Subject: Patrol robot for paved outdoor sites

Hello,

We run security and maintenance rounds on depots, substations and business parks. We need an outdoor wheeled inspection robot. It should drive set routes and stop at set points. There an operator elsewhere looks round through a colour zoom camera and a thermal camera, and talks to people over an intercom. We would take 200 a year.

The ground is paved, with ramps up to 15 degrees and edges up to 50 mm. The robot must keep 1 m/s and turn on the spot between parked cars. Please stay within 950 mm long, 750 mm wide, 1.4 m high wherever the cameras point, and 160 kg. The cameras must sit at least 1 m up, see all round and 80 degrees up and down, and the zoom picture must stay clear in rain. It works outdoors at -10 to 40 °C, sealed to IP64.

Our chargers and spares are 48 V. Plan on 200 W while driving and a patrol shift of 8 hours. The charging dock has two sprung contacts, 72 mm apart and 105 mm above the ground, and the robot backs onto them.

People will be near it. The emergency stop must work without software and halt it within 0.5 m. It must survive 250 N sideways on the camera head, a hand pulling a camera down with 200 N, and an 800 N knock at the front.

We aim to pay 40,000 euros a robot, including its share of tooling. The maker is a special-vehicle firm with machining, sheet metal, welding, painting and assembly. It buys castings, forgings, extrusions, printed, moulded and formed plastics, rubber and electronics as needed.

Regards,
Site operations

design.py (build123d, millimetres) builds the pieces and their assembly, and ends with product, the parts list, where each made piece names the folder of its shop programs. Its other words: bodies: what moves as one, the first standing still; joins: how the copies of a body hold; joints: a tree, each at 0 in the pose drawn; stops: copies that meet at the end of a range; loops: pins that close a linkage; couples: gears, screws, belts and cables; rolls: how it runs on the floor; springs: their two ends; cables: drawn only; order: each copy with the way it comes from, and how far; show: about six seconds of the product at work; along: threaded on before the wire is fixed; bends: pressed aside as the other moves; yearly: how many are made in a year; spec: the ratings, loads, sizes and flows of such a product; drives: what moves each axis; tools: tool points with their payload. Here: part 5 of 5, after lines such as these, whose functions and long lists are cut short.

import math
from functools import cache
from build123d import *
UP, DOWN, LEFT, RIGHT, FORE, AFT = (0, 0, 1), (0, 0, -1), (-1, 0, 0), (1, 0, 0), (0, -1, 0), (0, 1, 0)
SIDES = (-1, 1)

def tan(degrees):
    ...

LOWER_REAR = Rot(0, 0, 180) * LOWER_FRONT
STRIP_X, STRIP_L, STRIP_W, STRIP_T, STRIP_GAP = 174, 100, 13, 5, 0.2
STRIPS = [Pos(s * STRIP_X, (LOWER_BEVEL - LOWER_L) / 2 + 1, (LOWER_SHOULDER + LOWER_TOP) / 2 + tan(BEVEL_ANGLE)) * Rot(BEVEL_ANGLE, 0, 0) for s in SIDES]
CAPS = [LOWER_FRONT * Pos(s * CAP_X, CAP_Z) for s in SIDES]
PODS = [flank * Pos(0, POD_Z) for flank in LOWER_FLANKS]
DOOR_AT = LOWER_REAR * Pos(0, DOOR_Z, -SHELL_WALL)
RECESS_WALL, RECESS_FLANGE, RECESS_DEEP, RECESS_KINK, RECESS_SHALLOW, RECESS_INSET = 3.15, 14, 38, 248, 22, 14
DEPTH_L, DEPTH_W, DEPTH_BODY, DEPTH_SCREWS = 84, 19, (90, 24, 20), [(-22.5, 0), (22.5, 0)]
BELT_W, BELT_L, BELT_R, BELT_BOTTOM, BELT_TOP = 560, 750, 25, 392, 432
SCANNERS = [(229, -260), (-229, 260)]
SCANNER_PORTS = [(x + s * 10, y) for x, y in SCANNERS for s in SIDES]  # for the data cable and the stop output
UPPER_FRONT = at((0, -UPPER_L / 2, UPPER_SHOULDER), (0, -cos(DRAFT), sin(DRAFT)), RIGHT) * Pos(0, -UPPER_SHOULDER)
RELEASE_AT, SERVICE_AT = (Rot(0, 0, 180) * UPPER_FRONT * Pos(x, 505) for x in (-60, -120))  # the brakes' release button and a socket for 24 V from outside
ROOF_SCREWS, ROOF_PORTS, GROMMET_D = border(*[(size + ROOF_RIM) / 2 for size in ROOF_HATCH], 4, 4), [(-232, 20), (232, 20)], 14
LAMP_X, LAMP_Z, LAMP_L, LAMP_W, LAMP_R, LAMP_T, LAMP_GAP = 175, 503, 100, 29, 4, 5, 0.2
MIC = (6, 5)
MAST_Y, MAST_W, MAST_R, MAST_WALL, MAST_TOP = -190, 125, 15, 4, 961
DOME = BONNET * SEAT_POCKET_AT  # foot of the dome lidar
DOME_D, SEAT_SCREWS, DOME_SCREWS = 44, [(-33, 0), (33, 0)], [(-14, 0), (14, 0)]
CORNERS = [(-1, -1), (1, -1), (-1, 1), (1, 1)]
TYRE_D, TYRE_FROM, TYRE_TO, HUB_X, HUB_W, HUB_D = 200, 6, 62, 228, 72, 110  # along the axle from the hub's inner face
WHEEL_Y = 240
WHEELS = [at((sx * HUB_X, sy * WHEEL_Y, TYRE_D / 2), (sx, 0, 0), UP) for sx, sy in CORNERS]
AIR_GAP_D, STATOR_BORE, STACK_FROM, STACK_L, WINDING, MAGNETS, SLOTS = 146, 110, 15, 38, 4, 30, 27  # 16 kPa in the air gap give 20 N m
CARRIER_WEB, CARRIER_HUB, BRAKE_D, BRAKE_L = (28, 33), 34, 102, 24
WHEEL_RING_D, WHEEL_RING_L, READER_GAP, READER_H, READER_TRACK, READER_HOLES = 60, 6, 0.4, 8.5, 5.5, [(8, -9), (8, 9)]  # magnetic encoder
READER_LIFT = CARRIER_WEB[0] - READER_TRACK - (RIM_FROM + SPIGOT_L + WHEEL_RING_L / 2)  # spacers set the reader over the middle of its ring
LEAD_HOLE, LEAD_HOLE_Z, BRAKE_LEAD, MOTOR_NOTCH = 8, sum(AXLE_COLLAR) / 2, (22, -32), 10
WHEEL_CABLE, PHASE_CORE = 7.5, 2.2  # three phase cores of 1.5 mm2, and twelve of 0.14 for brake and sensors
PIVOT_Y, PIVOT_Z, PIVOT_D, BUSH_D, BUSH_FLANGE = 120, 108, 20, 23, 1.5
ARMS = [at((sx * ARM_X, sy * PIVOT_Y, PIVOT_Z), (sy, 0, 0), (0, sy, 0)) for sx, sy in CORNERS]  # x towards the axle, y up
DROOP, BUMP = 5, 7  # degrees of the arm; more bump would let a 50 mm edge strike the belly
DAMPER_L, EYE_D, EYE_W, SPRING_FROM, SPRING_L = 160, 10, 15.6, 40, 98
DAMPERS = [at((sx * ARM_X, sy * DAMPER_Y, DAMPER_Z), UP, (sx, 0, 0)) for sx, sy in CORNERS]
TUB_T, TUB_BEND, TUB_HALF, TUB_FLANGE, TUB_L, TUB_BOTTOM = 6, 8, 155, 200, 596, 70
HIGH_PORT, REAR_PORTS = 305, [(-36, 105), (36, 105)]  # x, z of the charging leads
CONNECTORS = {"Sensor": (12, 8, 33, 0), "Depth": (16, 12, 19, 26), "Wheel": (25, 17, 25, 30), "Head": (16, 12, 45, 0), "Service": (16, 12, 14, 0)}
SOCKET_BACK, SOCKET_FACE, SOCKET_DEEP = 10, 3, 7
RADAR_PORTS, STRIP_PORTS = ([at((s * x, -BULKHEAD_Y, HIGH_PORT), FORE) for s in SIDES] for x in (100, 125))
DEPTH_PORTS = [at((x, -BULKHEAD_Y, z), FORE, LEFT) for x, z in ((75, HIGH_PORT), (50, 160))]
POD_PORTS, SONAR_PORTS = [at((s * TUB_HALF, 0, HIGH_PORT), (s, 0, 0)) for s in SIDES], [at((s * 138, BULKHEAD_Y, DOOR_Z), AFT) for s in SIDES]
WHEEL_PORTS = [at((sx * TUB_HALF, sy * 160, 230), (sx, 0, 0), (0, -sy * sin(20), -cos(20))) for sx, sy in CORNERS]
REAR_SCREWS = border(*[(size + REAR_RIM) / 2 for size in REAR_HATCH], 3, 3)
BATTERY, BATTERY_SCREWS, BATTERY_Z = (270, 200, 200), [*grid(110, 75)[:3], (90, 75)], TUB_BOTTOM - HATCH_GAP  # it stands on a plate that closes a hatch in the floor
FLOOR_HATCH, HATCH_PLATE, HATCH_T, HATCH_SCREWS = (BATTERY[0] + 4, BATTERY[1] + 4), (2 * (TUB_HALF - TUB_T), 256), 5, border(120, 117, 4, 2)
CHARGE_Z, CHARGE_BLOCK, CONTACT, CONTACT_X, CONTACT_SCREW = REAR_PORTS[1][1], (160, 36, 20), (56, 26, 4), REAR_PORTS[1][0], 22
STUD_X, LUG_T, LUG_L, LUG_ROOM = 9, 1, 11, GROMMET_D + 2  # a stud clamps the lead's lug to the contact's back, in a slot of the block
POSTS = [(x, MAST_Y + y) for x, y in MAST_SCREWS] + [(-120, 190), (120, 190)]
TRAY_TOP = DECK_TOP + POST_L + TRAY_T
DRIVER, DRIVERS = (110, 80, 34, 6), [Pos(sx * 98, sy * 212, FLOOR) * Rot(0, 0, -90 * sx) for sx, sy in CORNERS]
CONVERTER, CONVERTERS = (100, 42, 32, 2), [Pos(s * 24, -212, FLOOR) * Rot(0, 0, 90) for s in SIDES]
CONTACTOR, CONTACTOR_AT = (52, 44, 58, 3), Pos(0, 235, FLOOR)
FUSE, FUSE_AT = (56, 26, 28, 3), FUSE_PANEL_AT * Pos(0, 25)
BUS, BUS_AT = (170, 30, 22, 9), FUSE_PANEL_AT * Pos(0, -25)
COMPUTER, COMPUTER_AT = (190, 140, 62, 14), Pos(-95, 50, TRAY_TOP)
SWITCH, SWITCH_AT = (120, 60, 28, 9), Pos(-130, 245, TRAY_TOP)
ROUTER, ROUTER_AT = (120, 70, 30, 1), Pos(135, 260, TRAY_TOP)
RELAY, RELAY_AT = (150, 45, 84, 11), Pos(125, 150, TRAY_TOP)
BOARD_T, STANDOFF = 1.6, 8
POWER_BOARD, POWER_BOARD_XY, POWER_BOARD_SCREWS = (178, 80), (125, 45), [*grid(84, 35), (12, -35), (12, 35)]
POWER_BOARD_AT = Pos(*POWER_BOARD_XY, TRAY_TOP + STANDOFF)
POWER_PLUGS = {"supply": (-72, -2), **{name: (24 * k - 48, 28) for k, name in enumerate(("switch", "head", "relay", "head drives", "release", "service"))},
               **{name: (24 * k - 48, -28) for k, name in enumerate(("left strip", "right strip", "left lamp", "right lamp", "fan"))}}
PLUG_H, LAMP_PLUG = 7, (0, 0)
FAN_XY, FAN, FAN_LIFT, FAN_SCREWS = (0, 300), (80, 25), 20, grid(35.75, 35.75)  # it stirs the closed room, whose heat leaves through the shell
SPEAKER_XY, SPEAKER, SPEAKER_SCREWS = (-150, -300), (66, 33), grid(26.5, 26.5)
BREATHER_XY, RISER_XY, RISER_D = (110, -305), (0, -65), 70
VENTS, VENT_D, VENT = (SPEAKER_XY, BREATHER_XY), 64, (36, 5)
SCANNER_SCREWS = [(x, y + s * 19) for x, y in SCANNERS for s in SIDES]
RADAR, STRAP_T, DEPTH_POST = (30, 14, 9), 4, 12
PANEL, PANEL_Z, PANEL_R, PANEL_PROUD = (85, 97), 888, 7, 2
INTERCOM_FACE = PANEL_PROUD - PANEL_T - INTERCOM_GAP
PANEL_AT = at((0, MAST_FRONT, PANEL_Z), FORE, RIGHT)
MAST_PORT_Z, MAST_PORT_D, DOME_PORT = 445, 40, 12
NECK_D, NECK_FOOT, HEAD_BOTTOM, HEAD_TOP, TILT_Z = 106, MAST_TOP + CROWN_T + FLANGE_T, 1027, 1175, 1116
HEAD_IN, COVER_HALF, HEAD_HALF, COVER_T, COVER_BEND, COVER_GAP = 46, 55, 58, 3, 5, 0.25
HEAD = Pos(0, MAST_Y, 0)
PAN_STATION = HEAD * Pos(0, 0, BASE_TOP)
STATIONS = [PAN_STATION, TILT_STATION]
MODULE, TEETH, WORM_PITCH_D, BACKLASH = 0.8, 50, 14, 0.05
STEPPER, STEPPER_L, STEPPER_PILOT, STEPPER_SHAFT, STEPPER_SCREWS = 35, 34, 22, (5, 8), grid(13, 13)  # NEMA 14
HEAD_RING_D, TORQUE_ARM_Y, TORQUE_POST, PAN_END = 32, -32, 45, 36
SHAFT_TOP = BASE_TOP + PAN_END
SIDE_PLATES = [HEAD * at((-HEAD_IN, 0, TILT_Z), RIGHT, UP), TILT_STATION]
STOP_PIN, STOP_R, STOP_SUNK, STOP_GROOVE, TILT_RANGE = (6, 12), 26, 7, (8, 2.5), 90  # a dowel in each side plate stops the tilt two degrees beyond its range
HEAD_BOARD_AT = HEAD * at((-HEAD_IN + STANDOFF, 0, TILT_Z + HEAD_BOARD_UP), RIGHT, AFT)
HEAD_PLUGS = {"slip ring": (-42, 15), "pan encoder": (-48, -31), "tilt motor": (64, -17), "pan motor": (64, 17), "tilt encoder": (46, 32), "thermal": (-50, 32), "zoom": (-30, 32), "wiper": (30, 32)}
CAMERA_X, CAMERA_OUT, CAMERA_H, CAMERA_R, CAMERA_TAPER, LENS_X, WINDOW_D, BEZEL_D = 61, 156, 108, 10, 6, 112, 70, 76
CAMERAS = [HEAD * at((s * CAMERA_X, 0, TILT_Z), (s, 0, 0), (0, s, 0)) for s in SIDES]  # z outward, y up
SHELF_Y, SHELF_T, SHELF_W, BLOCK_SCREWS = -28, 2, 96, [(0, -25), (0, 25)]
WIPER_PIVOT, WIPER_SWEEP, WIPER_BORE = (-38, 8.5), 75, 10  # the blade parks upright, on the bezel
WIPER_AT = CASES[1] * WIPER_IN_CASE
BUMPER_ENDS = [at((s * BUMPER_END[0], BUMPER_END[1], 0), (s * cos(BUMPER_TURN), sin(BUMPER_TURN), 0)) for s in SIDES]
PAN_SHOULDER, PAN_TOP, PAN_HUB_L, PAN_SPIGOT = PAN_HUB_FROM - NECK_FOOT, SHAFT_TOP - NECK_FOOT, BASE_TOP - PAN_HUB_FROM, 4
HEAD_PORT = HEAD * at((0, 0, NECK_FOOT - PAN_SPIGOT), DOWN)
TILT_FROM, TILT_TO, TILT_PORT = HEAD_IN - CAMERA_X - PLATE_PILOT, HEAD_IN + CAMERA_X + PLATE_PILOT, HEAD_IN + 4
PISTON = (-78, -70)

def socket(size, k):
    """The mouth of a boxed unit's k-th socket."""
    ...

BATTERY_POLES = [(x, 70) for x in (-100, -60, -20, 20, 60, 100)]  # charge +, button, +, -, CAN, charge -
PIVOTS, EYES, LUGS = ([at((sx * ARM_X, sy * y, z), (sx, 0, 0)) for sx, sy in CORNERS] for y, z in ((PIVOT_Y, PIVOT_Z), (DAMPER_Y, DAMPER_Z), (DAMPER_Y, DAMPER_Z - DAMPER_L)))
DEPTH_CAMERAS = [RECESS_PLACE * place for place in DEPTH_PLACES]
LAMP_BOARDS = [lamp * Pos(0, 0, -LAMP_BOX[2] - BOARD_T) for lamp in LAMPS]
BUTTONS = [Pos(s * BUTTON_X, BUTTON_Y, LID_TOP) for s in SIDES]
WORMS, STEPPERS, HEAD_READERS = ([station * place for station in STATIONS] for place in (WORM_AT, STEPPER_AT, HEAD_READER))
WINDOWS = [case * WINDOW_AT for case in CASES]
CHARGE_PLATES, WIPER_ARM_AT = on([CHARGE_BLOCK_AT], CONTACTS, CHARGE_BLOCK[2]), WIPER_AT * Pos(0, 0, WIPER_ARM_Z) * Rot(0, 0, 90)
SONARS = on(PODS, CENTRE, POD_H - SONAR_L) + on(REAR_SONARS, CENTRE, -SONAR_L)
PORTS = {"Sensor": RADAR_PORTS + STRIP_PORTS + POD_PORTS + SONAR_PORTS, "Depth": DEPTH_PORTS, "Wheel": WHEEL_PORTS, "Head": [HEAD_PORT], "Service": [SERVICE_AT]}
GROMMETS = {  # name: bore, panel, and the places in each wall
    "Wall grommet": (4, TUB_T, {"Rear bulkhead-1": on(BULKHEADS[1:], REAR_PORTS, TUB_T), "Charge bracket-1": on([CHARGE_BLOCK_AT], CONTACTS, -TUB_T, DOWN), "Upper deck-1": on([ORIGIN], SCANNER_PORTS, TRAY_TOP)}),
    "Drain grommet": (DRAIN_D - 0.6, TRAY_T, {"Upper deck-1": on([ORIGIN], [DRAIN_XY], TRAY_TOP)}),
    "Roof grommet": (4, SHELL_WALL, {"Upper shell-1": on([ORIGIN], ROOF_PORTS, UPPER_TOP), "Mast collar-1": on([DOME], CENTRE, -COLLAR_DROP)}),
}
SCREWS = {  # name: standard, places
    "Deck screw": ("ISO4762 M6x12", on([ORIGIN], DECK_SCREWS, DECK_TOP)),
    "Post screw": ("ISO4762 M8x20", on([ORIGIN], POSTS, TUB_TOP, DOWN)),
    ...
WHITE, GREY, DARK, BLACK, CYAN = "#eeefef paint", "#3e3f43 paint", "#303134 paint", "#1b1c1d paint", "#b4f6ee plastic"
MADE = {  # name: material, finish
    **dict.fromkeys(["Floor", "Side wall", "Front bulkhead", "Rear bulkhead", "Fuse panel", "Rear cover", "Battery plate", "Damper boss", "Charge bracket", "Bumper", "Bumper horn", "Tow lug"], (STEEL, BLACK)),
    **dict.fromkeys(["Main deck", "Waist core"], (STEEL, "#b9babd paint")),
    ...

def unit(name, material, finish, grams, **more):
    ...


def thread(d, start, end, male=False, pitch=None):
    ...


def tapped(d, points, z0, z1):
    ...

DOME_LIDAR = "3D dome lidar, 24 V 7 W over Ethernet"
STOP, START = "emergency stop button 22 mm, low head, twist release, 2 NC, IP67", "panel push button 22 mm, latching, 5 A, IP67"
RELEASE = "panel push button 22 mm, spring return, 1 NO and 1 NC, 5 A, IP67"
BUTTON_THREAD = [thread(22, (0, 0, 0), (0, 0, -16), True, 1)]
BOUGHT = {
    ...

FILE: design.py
    "Fan": unit("axial fan 80 x 80 x 25, 24 V 2 W, 64 m3/h", "PBT", "black plastic", 80), "Speaker": unit("weatherproof loudspeaker, 66 square, 8 ohm, 5 W", "steel", "black paint", 150),
    "Microphone": unit("waterproof electret microphone 6 x 5, IP67", "aluminium", "black paint", 1),
    "Planar lidar": unit("planar lidar with two safety outputs for its near field, 24 V 2 W over Ethernet, IP65", "plastic", "black plastic", 130, threads=tapped(3, [(x - SCANNERS[0][0], y - SCANNERS[0][1]) for x, y in SCANNER_SCREWS[:2]], 0, -8)),
    "Dome lidar body": unit(DOME_LIDAR, "aluminium", WHITE, 120, threads=tapped(3, DOME_SCREWS, 0, 7)), "Dome lidar window": unit(DOME_LIDAR, "PC", "black plastic", 30),
    "Depth camera": unit("stereo depth camera, USB 5 V 2 W, IP65", "aluminium", "black paint", 75, threads=tapped(3, DEPTH_SCREWS, -RECESS_WALL - DEPTH_BODY[2], 6 - RECESS_WALL - DEPTH_BODY[2])),
    "Radar module": unit("60 GHz ranging module, USB 5 V 0.5 W", "potted plastic", "black plastic", 6), "Sonar": unit("sealed ultrasonic sensor 22 mm, USB 5 V 0.2 W", "plastic", "black plastic", 14),
    "LED strip": unit("cyan LED strip 24 V 0.5 W, self-adhesive", "silicone", "white plastic", 2),
    "Intercom camera": unit("two-lens intercom camera with microphones, sealed face IP65, 24 V 3 W over Ethernet", "plastic", "#565a64 plastic", 90),
    "Thermal core": unit("thermal camera core 640 x 512, 12 V 3 W, Ethernet", "aluminium", "black paint", 300, threads=tapped(3, BLOCK_SCREWS, 0, 6)),
    "Zoom camera": unit("zoom camera block 1920 x 1080, 30 x, 12 V 5 W, Ethernet", "steel", "black paint", 330, threads=tapped(3, BLOCK_SCREWS, 0, 6)),
    "Germanium window": unit("germanium window 70 x 3, hard carbon coated", "glass", "#17181a glass", 61), "Glass window": unit("coated glass window 70 x 3", "glass", "#17181a glass", 29),
    "Stop button body": unit(STOP, "pa6", "#8c2a2e plastic", 40, threads=BUTTON_THREAD), "Stop button head": unit(STOP, "pa6", "#a3232b plastic", 7),
    "Power button body": unit(START, "stainless steel 304", "stainless steel", 29, threads=BUTTON_THREAD), "Power button head": unit(START, "stainless steel 304", "stainless steel", 5),
    "Release button body": unit(RELEASE, "stainless steel 304", "stainless steel", 29, threads=BUTTON_THREAD), "Release button head": unit(RELEASE, "stainless steel 304", "stainless steel", 5),
    "Button nut": unit("panel nut M22 x 1", "nickel brass", "nickel", 5, threads=[thread(22, (0, 0, 0), (0, 0, -4), pitch=1)]),
}


def set_of(k, *names):
    """The k-th copy of each piece; (name, count) gives the k-th lot of so many copies."""
    lots = [(name, 1) if isinstance(name, str) else name for name in names]
    return [f"{name}-{k * count + n + 1}" for name, count in lots for n in range(count)]


def all_of(*names):
    return set_of(0, *[(name, len(SCREWS[name][1])) if name in SCREWS else name for name in names])


def point(place, x=0, y=0, z=0):
    return [round(v, 3) for v in (place * Pos(x, y, z)).position]


def way(place, sign=1):
    return [round(sign * v, 6) for v in Plane(place).z_dir]


def put(copies, direction=None, travel=None, **more):
    return {"put": copies, **({"from": list(direction), "travel": travel} if direction else {}), **more}


def group(name, steps, direction=None, travel=None, **more):
    return [{"group": name, "steps": steps}, put(["@" + name], direction, travel, **more)]


def screw_in(name, k=0, count=None):
    """One step for each direction in which this lot of screws goes in."""
    standard, places = SCREWS[name]
    count, lots = count or len(places), {}
    for copy, place in zip(set_of(k, (name, count)), places[k * count :]):
        lots.setdefault(tuple(way(place)), []).append(copy)
    return [put(copies, direction, float(standard.split("x")[1]) + 6) for direction, copies in lots.items()]


def grommets_in(*walls):
    """Copy, wall and place of each grommet in these walls."""
    return [(f"{name}-{n + 1}", wall, place) for name, (_, _, lots) in GROMMETS.items()
            for n, (wall, place) in enumerate((wall, place) for wall, places in lots.items() for place in places) if not walls or wall in walls]


def push_in(*walls):
    return [put([copy], way(place), 20) for copy, _, place in grommets_in(*walls)]


def screw_on(kind, *names):
    """The sockets of one kind, or their plugs."""
    return [put(set_of(k, f"{kind} {name}"), way(port), 20) for name in names for k, port in enumerate(PORTS[kind])]


def bearing(name, k):
    return set_of(k, f"{name} bearing inner", f"{name} bearing outer")


bodies, joins, joints, loops, stops, springs, drives, couples = {"chassis": []}, [], [], [], [], [], [], []


def join(how, k, *pairs):
    joins.extend([*(name if name[-1].isdigit() else f"{name}-{k + 1}" for name in pair), how] for pair in pairs)


# Chassis, waist, mast and bumper are MIG welded, the stainless cross shafts with 309L wire; the tub's seams and corners are welded tight. Plastics are bonded with acrylic adhesive, windows with silicone.
# Every machine screw has a locking patch on its thread; those that pass a sealed wall are set in sealant, under the head too. Worms and lip seals are greased. None of this is drawn
join("weld", 0, *[(copy, "Floor") for copy in all_of("Front bulkhead", "Rear bulkhead")], ("Charge bracket", "Rear bulkhead"), ("Drain tube", "Mast collar"), ("Mast foot", "Mast"), ("Mast crown", "Mast"), ("Mast collar", "Mast"),
     *[(copy, "Mast collar") for copy in all_of(("Dome pad", 2))], ("Waist core-1", "Waist core-2"))
join("glue", 0, ("Recess panel", "Lower shell"), ("Microphone", "Upper shell"), ("Head encoder ring", "Pan shaft"), ("Mast panel", "Mast"), ("Slip ring stator", "Pan shaft"), ("Wiper motor case", "Zoom housing"),
     ("Germanium window", "Bezel-1"), ("Glass window", "Bezel-2"), ("Bezel-1", "Thermal housing"), ("Bezel-2", "Zoom housing"))
join("glue", 0, ("Roof frame", "Roof tape"), ("Roof tape", "Upper shell"), ("Door frame", "Door tape"), ("Door tape", "Lower shell"))
join("snap", 0, *[(copy, wall) for copy, wall, _ in grommets_in()])
join("press", 0, ("Pan seal", "Neck"), ("Key pin", "Floor"), *[(copy, "Tilt shaft") for copy in all_of(("Shaft dowel", 4))], *zip(all_of(("Cable sleeve", 3)), all_of("Tilt shaft", ("Camera plate", 2))))
join("glue", 0, *[(copy, "Belt") for copy in all_of(("Vent membrane", len(VENTS)), "Belt seal", "Waist seal")], *[(copy, "Recess panel") for copy in all_of(("Camera post", 4))],
     ("Collar seal", "Mast collar"), ("Battery gasket", "Battery plate"), ("Roof gasket", "Upper shell"), ("Rear gasket", "Rear cover"))
for k, (plate, shaft, station) in enumerate((("Left plate-1", "Pan shaft-1", "Head base-1"), ("Right plate-1", "Tilt shaft-1", "Right plate-1"))):
    join("weld", k, ("Waist core", "Main deck-1"), ("Bumper horn", "Bumper-1"),
         *[(copy, "Side wall") for copy in (*all_of("Floor", "Front bulkhead", "Rear bulkhead", "Fuse panel", ("Cross shaft", 2)), *all_of(("Damper boss", 4))[k::2])])
    join("glue", k, ("Oval cap", "Lower shell-1"), ("Radar module", "Oval cap"), ("Light strip", "Lower shell-1"), ("LED strip", "Light strip"), ("Sonar", "Side pod"),
         (f"Sonar-{k + 3}", "Lower shell-1"), ("Lamp lens", "Lamp housing"), ("Lamp housing", "Upper shell-1"), ("Cover seal", "Head cover"))
    join("press", k, ("Tube plug", "Bumper-1"), ("Tilt seal", plate), ("Head bearing outer", "Pan hub-1"), (f"Head bearing outer-{k + 3}", plate), *[(copy, plate) for copy in set_of(k, "Stop pin", ("Side dowel", 2))],
         *[(copy, station) for copy in set_of(k, ("Bracket dowel", 2))], *[(copy, "Worm") for copy in set_of(k, ("Worm bearing inner", 2))])
    join("press", k, ("Tolerance ring", shaft), ("Worm wheel", "Tolerance ring"))  # the ring is corrugated and split, and the wheel slips on it above 8 N m; it is drawn as a plain sleeve
join("glue", 1, ("Head encoder ring", "Tilt shaft-1"))

CORNER_NAMES, corner_steps, wheel_steps = ("front left", "front right", "rear left", "rear right"), [], []
for k, (corner, (sx, sy)) in enumerate(zip(CORNER_NAMES, CORNERS)):
    arm, wheel, damper, rod = (f"{corner} {link}" for link in ("arm", "wheel", "damper", "rod"))
    out, inward = (sx, 0, 0), (-sx, 0, 0)
    bodies[arm] = set_of(k, "Swing arm", ("Pivot bush", 2), "Axle cap", ("Axle cap screw", 2), "Lower damper pin", "Damper nut", "Axle", "Axle collar", "Axle bush", "Axle key", "Stator carrier", "Hub stator", "Brake body",
                         ("Brake screw", 3), "Wheel encoder reader", ("Reader spacer", 2), ("Wheel reader screw", 2), ("Axle circlip", 2), ("Wheel bearing inner", 2))
    bodies[wheel] = set_of(k, "Rim", "Hub rotor", "Tyre", "Hub cover", "Axle seal", "Hub O-ring", "Wheel encoder ring", "Cover circlip", "Brake disc", "Brake hub", ("Brake hub screw", 3), ("Hub screw", 6), ("Wheel bearing outer", 2))
    bodies[damper], bodies[rod] = set_of(k, "Damper body", "Damper collar", "Damper lock ring", "Spring"), set_of(k, "Damper rod", "Damper buffer")
    join("press", k, *[(copy, "Swing arm") for copy in set_of(k, ("Pivot bush", 2))], *[(copy, "Axle") for copy in set_of(k, "Axle collar", "Axle bush")],
         *zip(set_of(k, ("Wheel bearing outer", 2)), ("Hub cover", "Rim")), ("Axle seal", "Hub cover"))  # the outer rings are pressed in with anaerobic retaining compound, which holds them when the hot aluminium lets go
    join("glue", k, ("Hub stator", "Stator carrier"), ("Hub rotor", "Rim"), ("Tyre", "Rim"), ("Wheel encoder ring", "Hub cover"))
    joints += [{"name": arm, "type": "hinge", "on": "chassis", "moves": arm, "at": point(ARMS[k]), "axis": [sy, 0, 0], "range": [-DROOP, BUMP]},
               {"name": wheel, "type": "hinge", "on": arm, "moves": wheel, "at": point(WHEELS[k], z=HUB_W / 2), "axis": RIGHT},
               {"name": damper, "type": "hinge", "on": "chassis", "moves": damper, "at": point(DAMPERS[k]), "axis": RIGHT},
               {"name": rod, "type": "slide", "on": damper, "moves": rod, "at": point(DAMPERS[k], z=PISTON[0]), "axis": UP}]
    loops.append({"between": [rod, arm], "at": point(LUGS[k]), "axis": RIGHT})
    stops += [{"joint": arm, "at": end, "between": set_of(k, "Damper rod", "Damper body")} for end in (-DROOP, BUMP)]
    springs.append({"copy": f"Spring-{k + 1}", "from": [rod, point(DAMPERS[k], z=-SPRING_FROM - SPRING_L)], "to": [damper, point(DAMPERS[k], z=-SPRING_FROM)]})
    drives.append({"joint": wheel, "by": set_of(k, "Hub stator", "Hub rotor"), "rated": 20, "peak": 50, "speed": 690, "brake": True})
    corner_steps += [
        *group(f"{corner} arm", [put(set_of(k, "Swing arm")), put(set_of(2 * k, "Pivot bush"), inward, 20), put(set_of(2 * k + 1, "Pivot bush"), out, 20)], out, 60),
        put(set_of(k, "Pivot washer"), out, 20), *screw_in("Pivot screw", k, 1),
        *group(f"{corner} damper", [put(set_of(k, "Damper body", "Damper rod", "Damper buffer")), put(set_of(k, "Spring"), UP, 160), put(set_of(k, "Damper collar"), UP, 60), put(set_of(k, "Damper lock ring"), UP, 60)], path=[[0, 0, 0.1], [0, sy * 130, 0]]),
        put(set_of(k, "Upper damper pin"), out, 55), put(set_of(k, "Lower damper pin"), out, 55), put(set_of(k, "Damper nut"), inward, 15)]
    wheel_steps += [  # a guided press holds axle and rim in line against the magnets' pull
        *group(f"{corner} wheel", [
            put(set_of(k, "Axle")), put(set_of(k, "Axle key"), UP, 20),
            *group(f"{corner} stator", [put(set_of(k, "Stator carrier")), put(set_of(k, "Hub stator"), out, 60), put(set_of(k, "Brake body", "Brake disc"), out, 40), *screw_in("Brake screw", k, 3),
                                        put(set_of(k, ("Reader spacer", 2)), inward, 25), put(set_of(k, "Wheel encoder reader"), inward, 25), *screw_in("Wheel reader screw", k, 2)], out, 70),
            put(set_of(2 * k + 1, "Axle circlip"), in_place="opened"),
            *group(f"{corner} cover", [put(set_of(k, "Hub cover")), put(bearing("Wheel", 2 * k), out, 25), put(set_of(k, "Cover circlip"), out, 10),
                                       put(set_of(k, "Hub O-ring"), out, 20), put(set_of(k, "Wheel encoder ring"), out, 20)], inward, 85),
            put(set_of(2 * k, "Axle circlip"), in_place="opened"), put(set_of(k, "Axle seal"), inward, 60),
            *group(f"{corner} rim", [put(set_of(k, "Rim")), put(bearing("Wheel", 2 * k + 1), inward, 70), put(set_of(k, "Brake hub"), inward, 60), *screw_in("Brake hub screw", k, 3), put(set_of(k, "Hub rotor"), inward, 55)], out, 80),
            *screw_in("Hub screw", k, 6), put(set_of(k, "Tyre"), out, 75), put(set_of(k, "Axle collar"), inward, 55), put(set_of(k, "Axle bush"), inward, 10)], DOWN, 140),
        put(set_of(k, "Axle cap"), DOWN, 30), *screw_in("Axle cap screw", k, 2)]

WORM_DRIVE = ["Worm bracket", ("Worm bearing outer", 2), "Disc spring", "Worm cap", ("Worm cap screw", 2), "Stepper case", ("Stepper screw", 4), ("Bracket dowel", 2), ("Bracket screw", 2), "Head encoder reader", ("Head reader screw", 2)]
bodies["head"] = [*all_of("Pan hub", ("Head bearing outer", 4), "Head base", "Pan hub screw", "Left plate", "Right plate", ("Tilt seal", 2), ("Side dowel", 4), "Side plate screw", "Head beam", "Beam screw", ("Head cover", 2), ("Cover seal", 2),
                          ("Stop pin", 2), "Cover screw", "Head board", ("Head board standoff", 4), "Head board screw", "Slip ring rotor", "Torque post", "Torque arm screw"), *set_of(0, *WORM_DRIVE), *set_of(1, *WORM_DRIVE)]
bodies["cameras"] = [*all_of("Tilt shaft", ("Shaft dowel", 4), ("Camera plate", 2), "Tilt shaft screw", ("Cable sleeve", 3), ("Camera gasket", 2), ("Housing post", 8), ("Camera shelf", 2), "Shelf screw", "Thermal core", "Zoom camera", "Camera screw",
                             "Thermal housing", "Zoom housing", "Housing screw", ("Bezel", 2), "Germanium window", "Glass window", ("Sun hood", 2), "Hood screw", "Wiper motor case"),
                     *set_of(1, ("Head bearing inner", 2), "Wave spring", "Retaining ring", "Worm wheel", "Tolerance ring", "Head encoder ring")]
bodies["wiper"] = all_of("Wiper motor shaft", "Wiper arm", "Wiper blade", "Blade back", "Blade screw", "Wiper screw")
joints += [{"name": "pan", "type": "hinge", "on": "chassis", "moves": "head", "at": point(PAN_STATION), "axis": UP},
           {"name": "tilt", "type": "hinge", "on": "head", "moves": "cameras", "at": point(HEAD, z=TILT_Z), "axis": LEFT, "range": [-TILT_RANGE, TILT_RANGE]},
           {"name": "wiper", "type": "hinge", "on": "cameras", "moves": "wiper", "at": point(WIPER_AT), "axis": AFT, "range": [0, WIPER_SWEEP]}]
for name, place, travel in zip(("Stop button", "Power button", "Release button"), (*BUTTONS, RELEASE_AT), (3, 2, 2)):
    bodies[name.lower()] = all_of(f"{name} head")
    joints.append({"name": name.lower(), "type": "slide", "on": "chassis", "moves": name.lower(), "at": point(place), "axis": way(place, -1), "range": [0, travel], "holds_by": all_of(f"{name} head", f"{name} body")})
drives.append({"joint": "wiper", "by": all_of("Wiper motor case", "Wiper motor shaft"), "rated": 0.1, "peak": 0.2, "speed": 180})
for k, (axis, speed, sense) in enumerate((("pan", 60, -1), ("tilt", 40, 1))):
    bodies[f"{axis} worm"] = set_of(k, "Worm", "Coupling", ("Coupling screw", 2), "Stepper shaft", ("Worm bearing inner", 2))
    joints.append({"name": f"{axis} worm", "type": "hinge", "on": "head", "moves": f"{axis} worm", "at": point(WORMS[k]), "axis": way(WORMS[k])})
    couples.append({"follows": f"{axis} worm", "drive": axis, "ratio": sense * TEETH, "between": set_of(k, "Worm", "Worm wheel")})
    drives.append({"joint": axis, "by": set_of(k, "Stepper case", "Stepper shaft"), "rated": 2.2, "peak": 3.6, "speed": speed})  # 0.11 and 0.18 N m x 50 x 0.4


def worm_drive(k, sideways):
    """Wheel and encoder are on their shaft; the worm, built up in its bracket, is slid into mesh and dowelled."""
    return [*group(f"worm drive {k + 1}", [
                put(set_of(k, "Worm bracket")), *group(f"worm {k + 1}", [put(set_of(k, "Worm")), put(bearing("Worm", 2 * k), FORE, 15), put(bearing("Worm", 2 * k + 1), AFT, 20)], FORE, 65),
                put(set_of(k, "Disc spring"), FORE, 10), put(set_of(k, "Worm cap"), FORE, 10), *screw_in("Worm cap screw", k, 2),
                *group(f"stepper {k + 1}", [put(set_of(k, "Stepper case", "Stepper shaft")), put(set_of(k, "Coupling"), FORE, 15), *screw_in("Coupling screw", 2 * k + 1, 1)], AFT, 35),
                *screw_in("Stepper screw", k, 4), *screw_in("Coupling screw", 2 * k, 1)], sideways, 80),
            put(set_of(k, ("Bracket dowel", 2)), way(STATIONS[k]), 50), *screw_in("Bracket screw", k, 2), put(set_of(k, "Head encoder reader"), [-v for v in sideways], 60), *screw_in("Head reader screw", k, 2)]


def camera_side(k, block, housing, window, *extra):
    out = way(CAMERAS[k])
    return [put(set_of(k, ("Shaft dowel", 2)), out, 15), put(set_of(k, "Camera plate"), out, 20), *screw_in("Tilt shaft screw", k, 4), put(set_of(k + 1, "Cable sleeve"), out, 15),
            put(set_of(k, "Camera shelf"), out, 30), *screw_in("Shelf screw", k, 2), put([block], out, 80), *screw_in("Camera screw", k, 2),
            put(set_of(k, ("Housing post", 4)), out, 20), put(set_of(k, "Camera gasket"), out, 100),
            *group(f"camera housing {k + 1}", [put([housing]), put(set_of(k, "Bezel"), FORE, 20), put([window], FORE, 20), *extra], out, 110), *screw_in("Housing screw", k, 4),
            put(set_of(k, "Sun hood"), [out[0], 0, 0.5], 60), *screw_in("Hood screw", k, 2)]


head_steps = [
    put(all_of("Pan shaft")), put(all_of("Neck"), UP, 110), put(all_of("Pan seal"), UP, 70),
    *group("pan hub", [put(all_of("Pan hub")), put(bearing("Head", 0), DOWN, 20), put(bearing("Head", 1), UP, 20), put(all_of("Head base"), UP, 25), *screw_in("Pan hub screw")], UP, 95),
    put(set_of(0, "Wave spring"), UP, 50), put(set_of(0, "Retaining ring"), in_place="opened"), put(set_of(0, "Head encoder ring"), UP, 50), put(set_of(0, "Tolerance ring"), in_place="opened"),
    put(set_of(0, "Worm wheel"), UP, 40), put(set_of(2, "Retaining ring"), in_place="opened"), *worm_drive(0, LEFT),
    put(all_of("Torque post"), UP, 60), put(all_of("Slip ring stator", "Slip ring rotor"), UP, 35), *screw_in("Torque arm screw"),
    *group("tilt drive", [put(all_of("Right plate")), put(bearing("Head", 3), LEFT, 20),
                          *group("tilt shaft", [put(all_of("Tilt shaft")), put(all_of("Cable sleeve"), UP, 15), put(set_of(1, "Tolerance ring"), in_place="opened"), put(set_of(1, "Worm wheel"), RIGHT, 55),
                                                put(set_of(1, "Head encoder ring"), RIGHT, 40), put(set_of(1, "Retaining ring"), in_place="opened"), put(set_of(1, "Wave spring"), RIGHT, 30)], LEFT, 40),
                          put(set_of(1, "Tilt seal"), RIGHT, 20), *worm_drive(1, DOWN), put(set_of(1, ("Side dowel", 2)), LEFT, 15)], RIGHT, 140), *screw_in("Side plate screw", 1, 3), put(all_of("Head beam"), UP, 30), *screw_in("Beam screw", 1, 2),
    *group("left side", [put(all_of("Left plate")), put(bearing("Head", 2), RIGHT, 20), put(set_of(0, ("Side dowel", 2)), RIGHT, 15), put(all_of(("Head board standoff", 4)), RIGHT, 20),
                         put(all_of("Head board"), RIGHT, 20), *screw_in("Head board screw")], LEFT, 50),
    *screw_in("Side plate screw", 0, 3), *screw_in("Beam screw", 0, 2), put(set_of(0, "Tilt seal"), LEFT, 20), *[put(set_of(k, "Stop pin"), way(plate, -1), 15) for k, plate in enumerate(SIDE_PLATES)],
    *[step for k, s in enumerate(SIDES) for step in (*group(f"head cover {k + 1}", [put(set_of(k, "Head cover")), put(set_of(k, "Cover seal"), RIGHT, 120)], (0, s, 0), 90), *screw_in("Cover screw", k, 4))],
    put(all_of("Neck flange"), DOWN, 20), *screw_in("Pan shaft screw"), *screw_in("Neck screw"), *screw_on("Head", "socket", "plug")]

camera_steps = [
    *camera_side(0, "Thermal core-1", "Thermal housing-1", "Germanium window-1"),
    *camera_side(1, "Zoom camera-1", "Zoom housing-1", "Glass window-1", put(all_of("Wiper motor case", "Wiper motor shaft"), FORE, 45),
                 *group("wiper", [put(all_of("Wiper arm")), put(all_of("Wiper blade", "Blade back"), AFT, 10), *screw_in("Blade screw")], FORE, 20), *screw_in("Wiper screw"))]

lower_shell_steps = [
    put(all_of("Lower shell")), *group("door frame", [put(all_of("Door frame")), put(all_of("Door tape"), way(LOWER_REAR), 20)], way(LOWER_REAR, -1), 20), put(set_of(1, ("Sonar", 2)), way(LOWER_REAR), 30),
    *group("recess", [put(all_of("Recess panel")), *[step for k, place in enumerate(DEPTH_CAMERAS) for step in (put(set_of(k, ("Camera post", 2)), way(place, -1), 30), *group(
        f"depth camera {k + 1}", [put(set_of(k, "Camera strap")), put(set_of(k, "Depth camera"), way(place), 35), *screw_in("Depth camera screw", k, 2)], way(place, -1), 40), *screw_in("Strap screw", k, 2))]], path=[[0, 20, 0], [0, 0, -220]]),
    *[step for k in range(2) for step in (
        *group(f"radar {k + 1}", [put(set_of(k, "Oval cap")), put(set_of(k, "Radar module"), way(CAPS[k], -1), 20)], way(CAPS[k]), 25),
        *group(f"strip {k + 1}", [put(set_of(k, "Light strip")), put(set_of(k, "LED strip"), way(STRIPS[k], -1), 10)], way(STRIPS[k]), 25),
        *group(f"pod {k + 1}", [put(set_of(k, "Side pod")), put(set_of(k, "Sonar"), way(PODS[k]), 30)], way(PODS[k]), 20), *screw_in("Pod screw", k, 2))]]

order = [
    put(all_of("Floor")), put(all_of(("Side wall", 2)), UP, 20), put(all_of(("Cross shaft", 2)), RIGHT, 450), *[put(set_of(k, "Damper boss"), way(eye), 60) for k, eye in enumerate(EYES)],
    put(all_of("Front bulkhead"), FORE, 30), put(all_of("Rear bulkhead"), AFT, 30), put(all_of("Fuse panel"), UP, 180), put(all_of("Charge bracket"), AFT, 30), put(all_of("Key pin"), DOWN, 15),
    *push_in("Rear bulkhead-1", "Charge bracket-1"), put(all_of("Charge block"), AFT, 30), *screw_in("Charge block screw"),
    *[step for k in range(2) for step in group(f"contact {k + 1}", [put(set_of(k, "Charge contact")), *screw_in("Contact stud", k, 1), put(set_of(k, "Cable lug"), FORE, 15), put(set_of(k, "Contact nut"), FORE, 15)], AFT, 20)],
    *screw_in("Contact screw"), put(all_of(("Motor driver", 4), "Converter 24 V", "Converter 12 V", "Contactor"), UP, 290), *screw_in("Floor screw"), put(all_of("Main fuse", "Bus block"), AFT, 200), *screw_in("Bus screw"),
    *[step for kind in ("Sensor", "Depth", "Wheel") for step in screw_on(kind, "socket")],
    *group("bumper", [put(all_of("Bumper")), put(all_of(("Bumper horn", 2)), AFT, 40), *[put(set_of(k, "Tube plug"), way(end), 25) for k, end in enumerate(BUMPER_ENDS)]], FORE, 200), *screw_in("Bumper screw"),
    put(all_of(("Tow lug", 2)), AFT, 60), *screw_in("Tow lug screw"),
    *corner_steps, *wheel_steps,
    *[step for k, (sx, _) in enumerate(CORNERS) for step in (put(set_of(k, "Shell stay"), (sx, 0, 0), 150), *screw_in("Stay screw", k, 2))],
    *group("main deck", [put(all_of("Main deck")), *[put(set_of(k, "Waist core"), UP, 60) for k in range(2)], put(all_of(("Post", len(POSTS))), UP, 60), *screw_in("Post screw")], UP, 50), *screw_in("Deck screw"),
    *[step for kind in ("Wheel", "Sensor", "Depth") for step in screw_on(kind, "plug")],  # the shell hangs over the tub while its leads are plugged in
    *group("lower shell", lower_shell_steps, UP, 290), *screw_in("Shell screw"),
    *group("upper deck", [put(all_of("Upper deck")), *push_in("Upper deck-1"), put(all_of("Belt"), DOWN, 50), put(all_of(("Pillar", 4), ("Vent membrane", len(VENTS)), "Belt seal"), UP, 50), put(all_of("Waist seal"), DOWN, 20),
                          *screw_in("Belt screw"), *screw_in("Belt edge screw"), put(all_of(("Planar lidar", 2)), DOWN, 20), *screw_in("Scanner screw"),
                          put(all_of("Computer", "Network switch", "Router", "Safety relay", ("Fan spacer", 4), "Speaker", ("Power board standoff", len(POWER_BOARD_SCREWS))), UP, 200), put(all_of("Fan"), UP, 200), *screw_in("Unit screw"), *screw_in("Fan screw"), *screw_in("Speaker screw"),
                          put(all_of("Power board"), UP, 200), *screw_in("Power board screw")], UP, 70), *screw_in("Upper deck screw"),
    *group("mast", [put(all_of("Mast")), put(all_of("Mast foot"), DOWN, 30), put(all_of("Mast collar"), UP, 440), put(all_of(("Dome pad", 2)), way(DOME), 20), put(all_of("Drain tube"), DOWN, 20),
                    put(all_of("Mast crown"), UP, 30), *push_in("Mast collar-1"), put(all_of("Collar seal"), UP, 450),
                    *group("intercom", [put(all_of("Mast panel")), put(all_of("Intercom gasket"), AFT, 20), put(all_of(("Intercom shim", 4)), AFT, 20), put(all_of("Intercom camera"), AFT, 20), *screw_in("Intercom screw")], FORE, 45)], UP, 200), *screw_in("Mast screw"), put(all_of(("Collar spacer", 4)), UP, 20),
    *group("upper shell", [put(all_of("Upper shell")), put(all_of(("Lamp housing", 2), "Microphone"), way(UPPER_FRONT, -1), 40), put(all_of(("Lamp lens", 2)), way(UPPER_FRONT), 20),
                           put(all_of(("Lamp board", 2)), way(UPPER_FRONT, -1), 30), *screw_in("Lamp screw"), *group("roof frame", [put(all_of("Roof frame")), put(all_of("Roof tape"), UP, 20)], DOWN, 180), *push_in("Upper shell-1"),
                           put(all_of("Release button body", "Release button head"), way(RELEASE_AT), 50), *screw_on("Service", "socket", "cap"), put(["Button nut-3", "Service nut-1"], way(RELEASE_AT, -1), 50)], UP, 570),
    put(all_of(("Lid clip", 4)), UP, 50), *screw_in("Pillar screw"), *screw_in("Collar screw"),
    put(all_of("Roof gasket"), UP, 50), put(all_of(("Roof spacer", len(ROOF_SCREWS))), UP, 20), put(all_of("Roof cover"), UP, 50), *screw_in("Roof screw"),
    *group("dome", [put(all_of("Dome mount")), put(all_of("Dome lidar body", "Dome lidar window"), way(DOME), 30), *screw_in("Dome screw")], way(DOME), 40), put(all_of("Dome seat"), way(DOME), 80), *screw_in("Seat screw"),
    *group("lid", [put(all_of("Lid")), put(all_of("Stop button body", "Stop button head"), UP, 50), put(all_of("Power button body", "Power button head"), UP, 50), put(all_of(("Button nut", 2)), DOWN, 70)], path=[[0, 0, 120], [0, 780, 0]]),
    *screw_in("Lid screw"), *group("head", head_steps, UP, 40), put(all_of(("Flange washer", 4)), UP, 15), *screw_in("Flange screw"), *camera_steps,
    *group("battery", [put(all_of("Battery plate")), put(all_of("Battery gasket"), UP, 20), put(all_of(("Hatch spacer", len(HATCH_SCREWS))), UP, 20), put(all_of("Battery"), UP, 20), *screw_in("Battery screw")], DOWN, 290),
    put(all_of(("Catch spacer", 2)), DOWN, 20), put(all_of(("Battery catch", 2)), DOWN, 20), *screw_in("Catch screw"), *screw_in("Hatch screw"),  # on a lift
    *group("rear cover", [put(all_of("Rear cover")), put(all_of("Rear gasket"), FORE, 20), put(all_of(("Rear spacer", len(REAR_SCREWS))), FORE, 20)], AFT, 130), *screw_in("Rear cover screw"),
    put(all_of("Service door"), way(DOOR_AT), 20), *screw_in("Door screw")]

# Supply rails
#   48 V, 31 A peak: battery, 40 A fuse, contactor, bus block with a 15 A fuse each, four motor drivers. The return runs from the bus block to the battery. The 40 A fuse is the service disconnect.
#   48 V, 10 A, always on: battery, 10 A fuse, bus block, both converters. The charging contacts (12 A) are dead until the battery's management board finds a charger.
#   24 V, 6 A: converter, power board. Fused outputs: network switch 2 A, safety relay 0.5 A, head 1 A, head drives 2 A, brake release 2.6 A, fan 0.5 A, lamps and light strips 0.5 A.
#   12 V, 10 A: converter, computer. The computer gives USB 5 V; the switch puts 24 V on its ports; the head board makes 12 V and 5 V.
# Drivers and inputs. Only the red and black 48 V leads and the phase leads inside the hubs are single cores; every other cable has two or more in one jacket.
#   Each hub motor (20 A peak), its brake (24 V, 0.5 A) and its encoder: its own 25 A driver, by one hybrid cable that splits inside the axle. Drivers and battery: CAN from the computer.
#   Stop button (two NC channels), the near field of both planar lidars and the release button's NC contact: safety relay. Without the computer it opens at once the drivers' torque-off chain,
#   the contactor and the head drives' 24 V, so all seven drives are dead. The friction brakes close with 4 x 20 N m, 800 N at the tyres, and stop the robot from 1.2 m/s in 0.13 m on the level and 0.24 m down a 15 degree ramp, plus reaction time. The computer runs on.
#   Release button: while it is held, 24 V goes down the chain's cable to the drivers' release inputs and opens the brakes. With a flat battery, the service socket feeds it through a diode on the power board.
#   Power button: the battery's management board. Fan, lamps, light strips: power board.
#   Depth cameras, radars, four sonars, loudspeaker, microphone: computer. Three lidars, intercom, router, computer and the head's two cameras: network switch.
#   Pan and tilt steppers (1 A) and wiper servo: head board, on the head drives' 24 V. Their encoders and both cameras: head board, on the head's 24 V. Both come through the slip ring.
# The cameras' leads are threaded with their crimped contacts bare, and these are then clicked into their plugs' housings.
# Leads are tied down every 150, and those of lid, shells and head have a tied-up loop that lets the part be lifted off before it is unplugged. Ties and loops are not drawn
CABLE_BEND = 3.4  # diameters
RED, BLUE, ORANGE, GREEN, JACKET = (f"{colour} rubber" for colour in ("red", "blue", "orange", "green", "black"))
cables = []


def lead(d, finish, *corners):
    """A cable of straight runs and round corners. A name among the corners is the body that carries what follows."""
    body, points = "chassis", []
    for corner in corners:
        if isinstance(corner, str):
            body = corner
        else:
            points.append((body, Vector(corner)))
    ways = [(b - a).normalized() for (_, a), (_, b) in zip(points, points[1:])]
    through = [(*points[0], ways[0])]
    for (body, corner), a, b in zip(points[1:], ways, ways[1:]):
        reach = CABLE_BEND * d * tan(a.get_angle(b) / 2)
        through += [(body, corner - a * reach, a), (body, corner + b * reach, b)] if reach > 1 else [(body, corner, (a + b).normalized())]
    through.append((*points[-1], ways[-1]))
    cables.append({"d": d, "finish": finish, "through": [[body, [round(v, 2) for v in p], [round(v, 4) for v in a]] for body, p, a in through]})


def rise(start, z):
    return [start, (*start[:2], z)]


def drop(end, z):
    return rise(end, z)[::-1]


def jack(size, place, k):
    return point(place, *socket(size, k))


def fuse(size, place, k, y):
    """Out of the k-th terminal of a unit on the fuse panel, as far as y."""
    x, _, z = start = jack(size, place, k)
    return [start, (x, y, z)]


def bus(k, y):
    return fuse(BUS, BUS_AT, k, y)


def driver(k, name):
    n = ("supply", "CAN in", "stop in", "motor", "CAN out", "stop out").index(name)
    return jack(DRIVER, DRIVERS[k], n if CORNERS[k][0] < 0 else DRIVER[3] - 1 - n)


def relay(name, z):
    names = ("stop button", "contactor", "chain", "computer", "rear lidar", "head drives out", "supply", "head drives in", "release", "release button", "front lidar")
    return drop(jack(RELAY, RELAY_AT, names.index(name)), z)


def into_plug(kind, port, run):
    """The last run of a lead, to the tail of its plug."""
    _, _, height, arm = CONNECTORS[kind]
    return [point(port, arm + more, 0, height) if arm else point(port, z=height + more) for more in (run, 0)]


def from_socket(port, run):
    return [point(port, z=-SOCKET_BACK - more) for more in (0, run)]


def riser(k, low, high):
    """The k-th lane through the hatch, the waist and the upper deck."""
    x, y = RISER_XY[0] + 11 * (k % 4 - 1.5), RISER_XY[1] + 11 * (k // 4 - 1.5)
    return [(x, y, low), (x, y, high)]


def pole(k):
    return (*BATTERY_POLES[k], BATTERY_Z + BATTERY[2] + 8)


def computer(k, z):
    return drop(jack(COMPUTER, COMPUTER_AT, k), z)


def network(k, z):
    return drop(jack(SWITCH, SWITCH_AT, k), z)


def output(name, z):
    return drop(point(POWER_BOARD_AT, *POWER_PLUGS[name], BOARD_T + PLUG_H), z)


def button(k, low):
    """From a button, in a loop that lets the lid be lifted, and down through the roof."""
    (x, y), (bx, by, z) = ROOF_PORTS[k], point(BUTTONS[k], 0, -10, -25)
    return [(bx, by, z), (bx, y - 100, z), (x, y - 100, z), (x, y, z), (x, y, low)]


def head_plug(name, out):
    return [point(HEAD_BOARD_AT, *HEAD_PLUGS[name], BOARD_T + z) for z in (PLUG_H, out)]


# 48 V, in the tub
lead(6, RED, *rise(pole(2), 306), (-27, 190, 306), (-27, 190, 236), *fuse(FUSE, FUSE_AT, 0, 190)[::-1])
lead(6, RED, jack(FUSE, FUSE_AT, 1), *drop(jack(CONTACTOR, CONTACTOR_AT, 1), jack(FUSE, FUSE_AT, 1)[2]))
lead(6, RED, *rise(jack(CONTACTOR, CONTACTOR_AT, 0), 180), *bus(3, 224)[::-1])
lead(4, RED, *fuse(FUSE, FUSE_AT, 2, 182), *bus(4, 182)[::-1])
lead(6, JACKET, *rise(pole(3), 306), (18, 190, 306), *bus(5, 190)[::-1])
for k, s in enumerate(SIDES):
    x = s * CONTACT_X
    lead(4, (RED, JACKET)[k], point(CHARGE_PLATES[k], z=-LUG_L), (x, 195, CHARGE_Z), (x + s * 10, 195, 298), *drop(pole(5 * k), 298))
    lead(5, ORANGE, *bus(8 * k, 190), *drop(driver(k + 2, "supply"), 160))
    lead(5, ORANGE, *bus(1 + 6 * k, 178), (s * 80, 178, 290), (s * 80, -140, 290), *drop(driver(k, "supply"), 200))
    lead(4, ORANGE, *bus(2 + 4 * k, 176), (s * 40, 176, 316), (s * 40, -130, 316), *drop(jack(CONVERTER, CONVERTERS[k], 1), 220))

# Wheels: the cable leaves the axle, runs along the arm and rises in a slack loop to its plug on the tub's wall
for k, (corner, (sx, sy), port) in enumerate(zip(CORNER_NAMES, CORNERS, WHEEL_PORTS)):
    beside, web, notch = TUB_HALF + 6, CARRIER_WEB[0] - 3, STACK_FROM - 1.6
    lead(WHEEL_CABLE, ORANGE, *rise(driver(k, "motor"), 190), *from_socket(port, 45)[::-1])
    lead(WHEEL_CABLE, ORANGE, *into_plug("Wheel", port, 28)[::-1], f"{corner} arm", (sx * beside, sy * (PIVOT_Y + 35), TYRE_D / 2), (sx * beside, sy * WHEEL_Y, TYRE_D / 2), point(WHEELS[k]))
    to_stator = [[(-34, y, web), (-44, y, notch), (-STATOR_BORE / 2 - 4, y, notch)] for y in (PHASE_CORE * (n - 1.5) for n in range(4))]  # three phases and the Hall sensors' lead, side by side
    for d, finish, *ends in (*[(PHASE_CORE, ORANGE, *rise((0, y, 0), web), (-13, y, web), *run) for y, run in zip((-PHASE_CORE, 0, PHASE_CORE), to_stator)],
                             (2, JACKET, *rise((-PHASE_CORE, 0, 0), web - PHASE_CORE), (-13, 0, web - PHASE_CORE), (-19, 4.4, web - 1.5), *to_stator[3]),
                             (2, BLUE, (PHASE_CORE, -1.2, 0), (PHASE_CORE, -1.2, web - 0.5), (BRAKE_LEAD[0], -2.4, web - 0.5), (*BRAKE_LEAD, web - 0.5), (*BRAKE_LEAD, CARRIER_WEB[1])),
                             (2, GREEN, (PHASE_CORE, 1.2, 0), (PHASE_CORE, 1.2, web), (26, 2.4, web), (WHEEL_RING_D / 2 + 6, 2.4, CARRIER_WEB[0] - READER_LIFT))):
        lead(d, finish, f"{corner} arm", *[point(WHEELS[k], *p) for p in ends])

# Two chains run through the four drivers: CAN from the computer, which goes on to the battery, and torque-off and brake release from the safety relay
for name, finish, lane, start, apart in (("CAN", GREEN, 0, computer(10, 500), 0), ("stop", BLUE, -3, relay("chain", 550), 8)):
    into, out_of = ([driver(k, f"{name} {end}") for k in range(4)] for end in ("in", "out"))
    lead(3, finish, *rise(into[0], 150), (apart - 64, -190, 170), (apart - 64, -115, 326), *riser(lane, 326, start[0][2]), *start)
    lead(3, finish, *rise(out_of[0], 140 + apart), *drop(into[1], 140 + apart))
    lead(3, finish, *rise(out_of[1], 150), (110 + apart, -130, 280), (110 + apart, 150, 280), *drop(into[3], 170))
    lead(3, finish, *rise(out_of[3], 148 + apart), (30, 202, 148 + apart), (-30, 202, 148 + apart), *drop(into[2], 148 + apart))
lead(3, GREEN, *rise(driver(2, "CAN out"), 326), *drop(pole(4), 326))

# Low voltage and the stop circuit
lead(5, RED, *rise(jack(CONVERTER, CONVERTERS[0], 0), 322), *riser(1, 322, 444), (30, -100, 444), *output("supply", 444))
lead(5, RED, *rise(jack(CONVERTER, CONVERTERS[1], 0), 328), *riser(2, 328, 559), *computer(9, 559))
lead(3, BLUE, *rise(jack(CONTACTOR, CONTACTOR_AT, 2), 180), (50, 228, 195), (50, 228, 328), *riser(15, 328, 520), *relay("contactor", 520))
lead(4, BLUE, *button(0, 540), *relay("stop button", 540))
lead(4, BLUE, *button(1, 564), *riser(14, 334, 564)[::-1], (100, 60, 336), *drop(pole(1), 336))
lead(3, BLUE, *relay("computer", 530)[::-1], *computer(11, 530))
for name, source in (("supply", "relay"), ("head drives in", "head drives"), ("release", "release")):
    lead(3, RED, *relay(name, 512)[::-1], *output(source, 512))
lead(4, RED, *[point(RELEASE_AT, z=-z) for z in (34, 60)], *relay("release button", 520))
lead(4, RED, *from_socket(SERVICE_AT, 40), (240, 230, 500), (240, 180, 510), (245, 110, 510), *output("service", 490))
lead(3, RED, *network(8, 484)[::-1], *output("switch", 484))
lead(3, JACKET, *rise((FAN_XY[0] + 27, FAN_XY[1] - 35, TRAY_TOP + FAN_LIFT + FAN[1]), 462), (25, 110, 462), *output("fan", 462))

# Sensors and lights of the lower shell: a lead to a plug on the tub, and another from its socket
for k, (s, side) in enumerate(zip(SIDES, ("left", "right"))):
    lead(3, JACKET, point(CAPS[k], z=1 - RADAR[2]), point(CAPS[k], z=-24), *into_plug("Sensor", RADAR_PORTS[k], 26))
    lead(3, JACKET, *from_socket(RADAR_PORTS[k], 30), *riser(4 + 3 * k, HIGH_PORT, 512 + 8 * k), *computer(1 + k, 512 + 8 * k))
    lead(3, JACKET, *[point(STRIPS[k], -s * 36, 0, z) for z in (-1.5 - STRIP_T, -18)], *into_plug("Sensor", STRIP_PORTS[k], 16))
    lead(3, JACKET, *from_socket(STRIP_PORTS[k], 20), *riser(3 * k + 8, HIGH_PORT - 8, 450 + 6 * k), *output(f"{side} strip", 450 + 6 * k))
    lead(3, JACKET, point(SONARS[k]), point(PODS[k], z=-45), *into_plug("Sensor", POD_PORTS[k], 27))
    lead(3, JACKET, *from_socket(POD_PORTS[k], 35), *riser(12 + k, HIGH_PORT, 528 + 8 * k), *computer(3 + k, 528 + 8 * k))
    lead(3, JACKET, *[point(SONARS[k + 2], z=-z) for z in (0, 18)], *into_plug("Sensor", SONAR_PORTS[k], 18))
    lead(3, JACKET, *from_socket(SONAR_PORTS[k], 30), (s * 130, 190, 320), *riser(17 + k, 320, 488 + 8 * k), *computer(12 + k, 488 + 8 * k))
    lead(3, JACKET, *[point(LAMP_BOARDS[k], *LAMP_PLUG, z) for z in (-PLUG_H, -40)], (s * 120, -110, 480), *output(f"{side} lamp", 480))
for k, run in enumerate((22, 35)):
    lead(4, JACKET, *[point(DEPTH_CAMERAS[k], z=-RECESS_WALL - DEPTH_BODY[2] - z) for z in (0, run)], *into_plug("Depth", DEPTH_PORTS[k], 20))
lead(4, JACKET, *from_socket(DEPTH_PORTS[0], 50), *riser(5, HIGH_PORT, 544), *computer(5, 544))
lead(4, JACKET, *from_socket(DEPTH_PORTS[1], 40), (8, -170, 190), (8, -170, 296), *riser(6, 296, 552), *computer(6, 552))

# Upper body
lead(3, JACKET, *rise((*SPEAKER_XY, TRAY_TOP + SPEAKER[1]), 492), *computer(0, 492))
lead(3, JACKET, *[point(UPPER_FRONT, 0, LAMP_Z, -z) for z in (MIC[1], 30)], (-85, -270, 486), (-85, -90, 486), *computer(7, 486))
lead(4, BLUE, *network(5, 496)[::-1], *computer(8, 496))
lead(4, BLUE, *rise(jack(ROUTER, ROUTER_AT, 0), 494), *network(7, 494))
lead(4, BLUE, *rise((*SCANNER_PORTS[0], BELT_BOTTOM), 504), (30, 100, 504), *network(4, 504))
lead(4, BLUE, *rise((*SCANNER_PORTS[2], BELT_BOTTOM), 462), *network(0, 462))
lead(4, ORANGE, *rise((*SCANNER_PORTS[1], BELT_BOTTOM), 526), (200, -160, 526), *relay("front lidar", 526))
lead(4, ORANGE, *rise((*SCANNER_PORTS[3], BELT_BOTTOM), 516), *relay("rear lidar", 516))
lead(4, BLUE, point(DOME), point(DOME, z=-45), (-100, -270, 515), (-205, -60, 515), *network(1, 515))


def mast_port(x, y, up=0):
    """In at the back of the mast, and up."""
    return [(x, MAST_Y + 96, MAST_PORT_Z + up), (x, MAST_Y + y, MAST_PORT_Z + up)]


HEAD_PLUG_TAIL = into_plug("Head", HEAD_PORT, 0)[0][2]
lead(4, BLUE, *network(2, 560)[::-1], (-40, -92, 560), *mast_port(-10, 0), (-10, MAST_Y, PANEL_Z), point(PANEL_AT, -10, 0, INTERCOM_FACE - 24))
lead(4, BLUE, *network(3, 566)[::-1], (-25, -92, 566), *mast_port(-3, 0), (-3, MAST_Y, HEAD_PLUG_TAIL))
lead(4, BLUE, *network(6, 572)[::-1], (1, -94, 572), *mast_port(0, 3, 12), (0, MAST_Y + 3, HEAD_PLUG_TAIL))
lead(4, RED, *output("head", 494)[::-1], (40, -94, 494), *mast_port(3, 0), (3, MAST_Y, HEAD_PLUG_TAIL))
lead(4, RED, *relay("head drives out", 536)[::-1], (50, -94, 536), *mast_port(0, -3, -10), (0, MAST_Y - 3, HEAD_PLUG_TAIL))
lead(8, JACKET, *from_socket(HEAD_PORT, SHAFT_TOP - 18 - (NECK_FOOT - PAN_SPIGOT + SOCKET_BACK)))


def head(*points):
    """Points from the pan axis and the tilt axis."""
    return [(x, MAST_Y + y, TILT_Z + z) for x, y, z in points]


# Head: the cameras' cables lie in a slack loop above the tilt shaft and enter it at its middle
STEPPER_SOCKET, PORT_X = (0, STEPPER / 2 + 3, 5 - STEPPER_L), HEAD_IN - TILT_PORT
lead(3, BLUE, "head", point(PAN_STATION, 0, -20, TORQUE_POST + 2), *head((0, -20, -17)), *head_plug("slip ring", 18)[::-1])
lead(3, ORANGE, "head", *head_plug("pan motor", 32), *head((-6, 75, 2), (-27, 74, -20)), point(STEPPERS[0], *STEPPER_SOCKET))
lead(3, ORANGE, "head", *head_plug("tilt motor", 15), point(STEPPERS[1], *Vector(STEPPER_SOCKET) + Vector(0, 9, 0)), point(STEPPERS[1], *STEPPER_SOCKET))
lead(2, GREEN, "head", *head_plug("pan encoder", 55), *head((22, -50, -58), (26, 0, -58)), point(HEAD_READERS[0], 10, 0, READER_H))
lead(2, GREEN, "head", *head_plug("tilt encoder", 52), *[point(HEAD_READERS[1], 11, 0, READER_H + z) for z in (12, 0)])
for name, y, *ends in (("thermal", -3, (-LENS_X + 23, -3, 0)), ("zoom", 0, (LENS_X - 24, 0, 0)), ("wiper", 3, (77, 3, 0), (77, 45, 0), (77, 45, 22), (76, -58, 22), (75, -58, WIPER_PIVOT[0] + WIPER_BORE / 2))):
    lead(3, JACKET, "head", *head_plug(name, 14), *head((PORT_X + 36, HEAD_PLUGS[name][0], 40), (PORT_X + 36, 2 * y, 32)), "cameras", *head((PORT_X, y, 32), (PORT_X, y, 0), *ends))


pieces = {**{name: {"folder": name.lower().replace(" ", "_"), "material": material, "finish": finish} for name, (material, finish) in MADE.items()}, **BOUGHT}
pieces["Wiper arm"]["flexible"] = True

product = {
    "name": "Outdoor inspection robot",
    "yearly": 200,
    "pieces": pieces,
    "bodies": bodies, "joins": joins, "joints": joints, "loops": loops, "stops": stops, "springs": springs, "couples": couples, "drives": drives, "cables": cables, "order": order,
    "bends": [["Wiper blade-1", "Glass window-1"], ["Wiper blade-1", "Bezel-2"], *[set_of(k, "Damper buffer", "Damper body") for k in range(len(CORNERS))]],
    "tools": [{"on": "Zoom housing-1", "at": point(WINDOWS[1]), "payload_kg": 0}],  # the two cameras are all that it carries, and they are among the pieces
    "rolls": {"along": FORE, "wheels": [[drive["joint"], f"Tyre-{k + 1}"] for k, drive in enumerate(drives[:4])]},
    "show": [{"move": {"roll": 700}, "seconds": 1.6}, {"light": True, "move": {"pan": 70, "tilt": 35}, "seconds": 1.2}, {"move": {"pan": -110, "tilt": -55}, "seconds": 1.8},
             {"move": {"pan": 0, "tilt": 0}, "seconds": 1.1}, {"move": {"wiper": WIPER_SWEEP}, "seconds": 0.5}, {"move": {"wiper": 0}, "seconds": 0.5}],
    "spec": {"grams": 145000, "size": [None, 825, 1175], "volts": 48, "watts": 200, "ip": 64, "run_hours": 8,  # the loads are a push on the head, a hand on a camera and a knock on the bumper
             "loads": [{"on": "Right plate-1", "newtons": 250, "way": LEFT}, {"on": "Zoom housing-1", "newtons": 200, "way": DOWN}, {"on": "Bumper-1", "newtons": 800, "way": AFT}]},
}
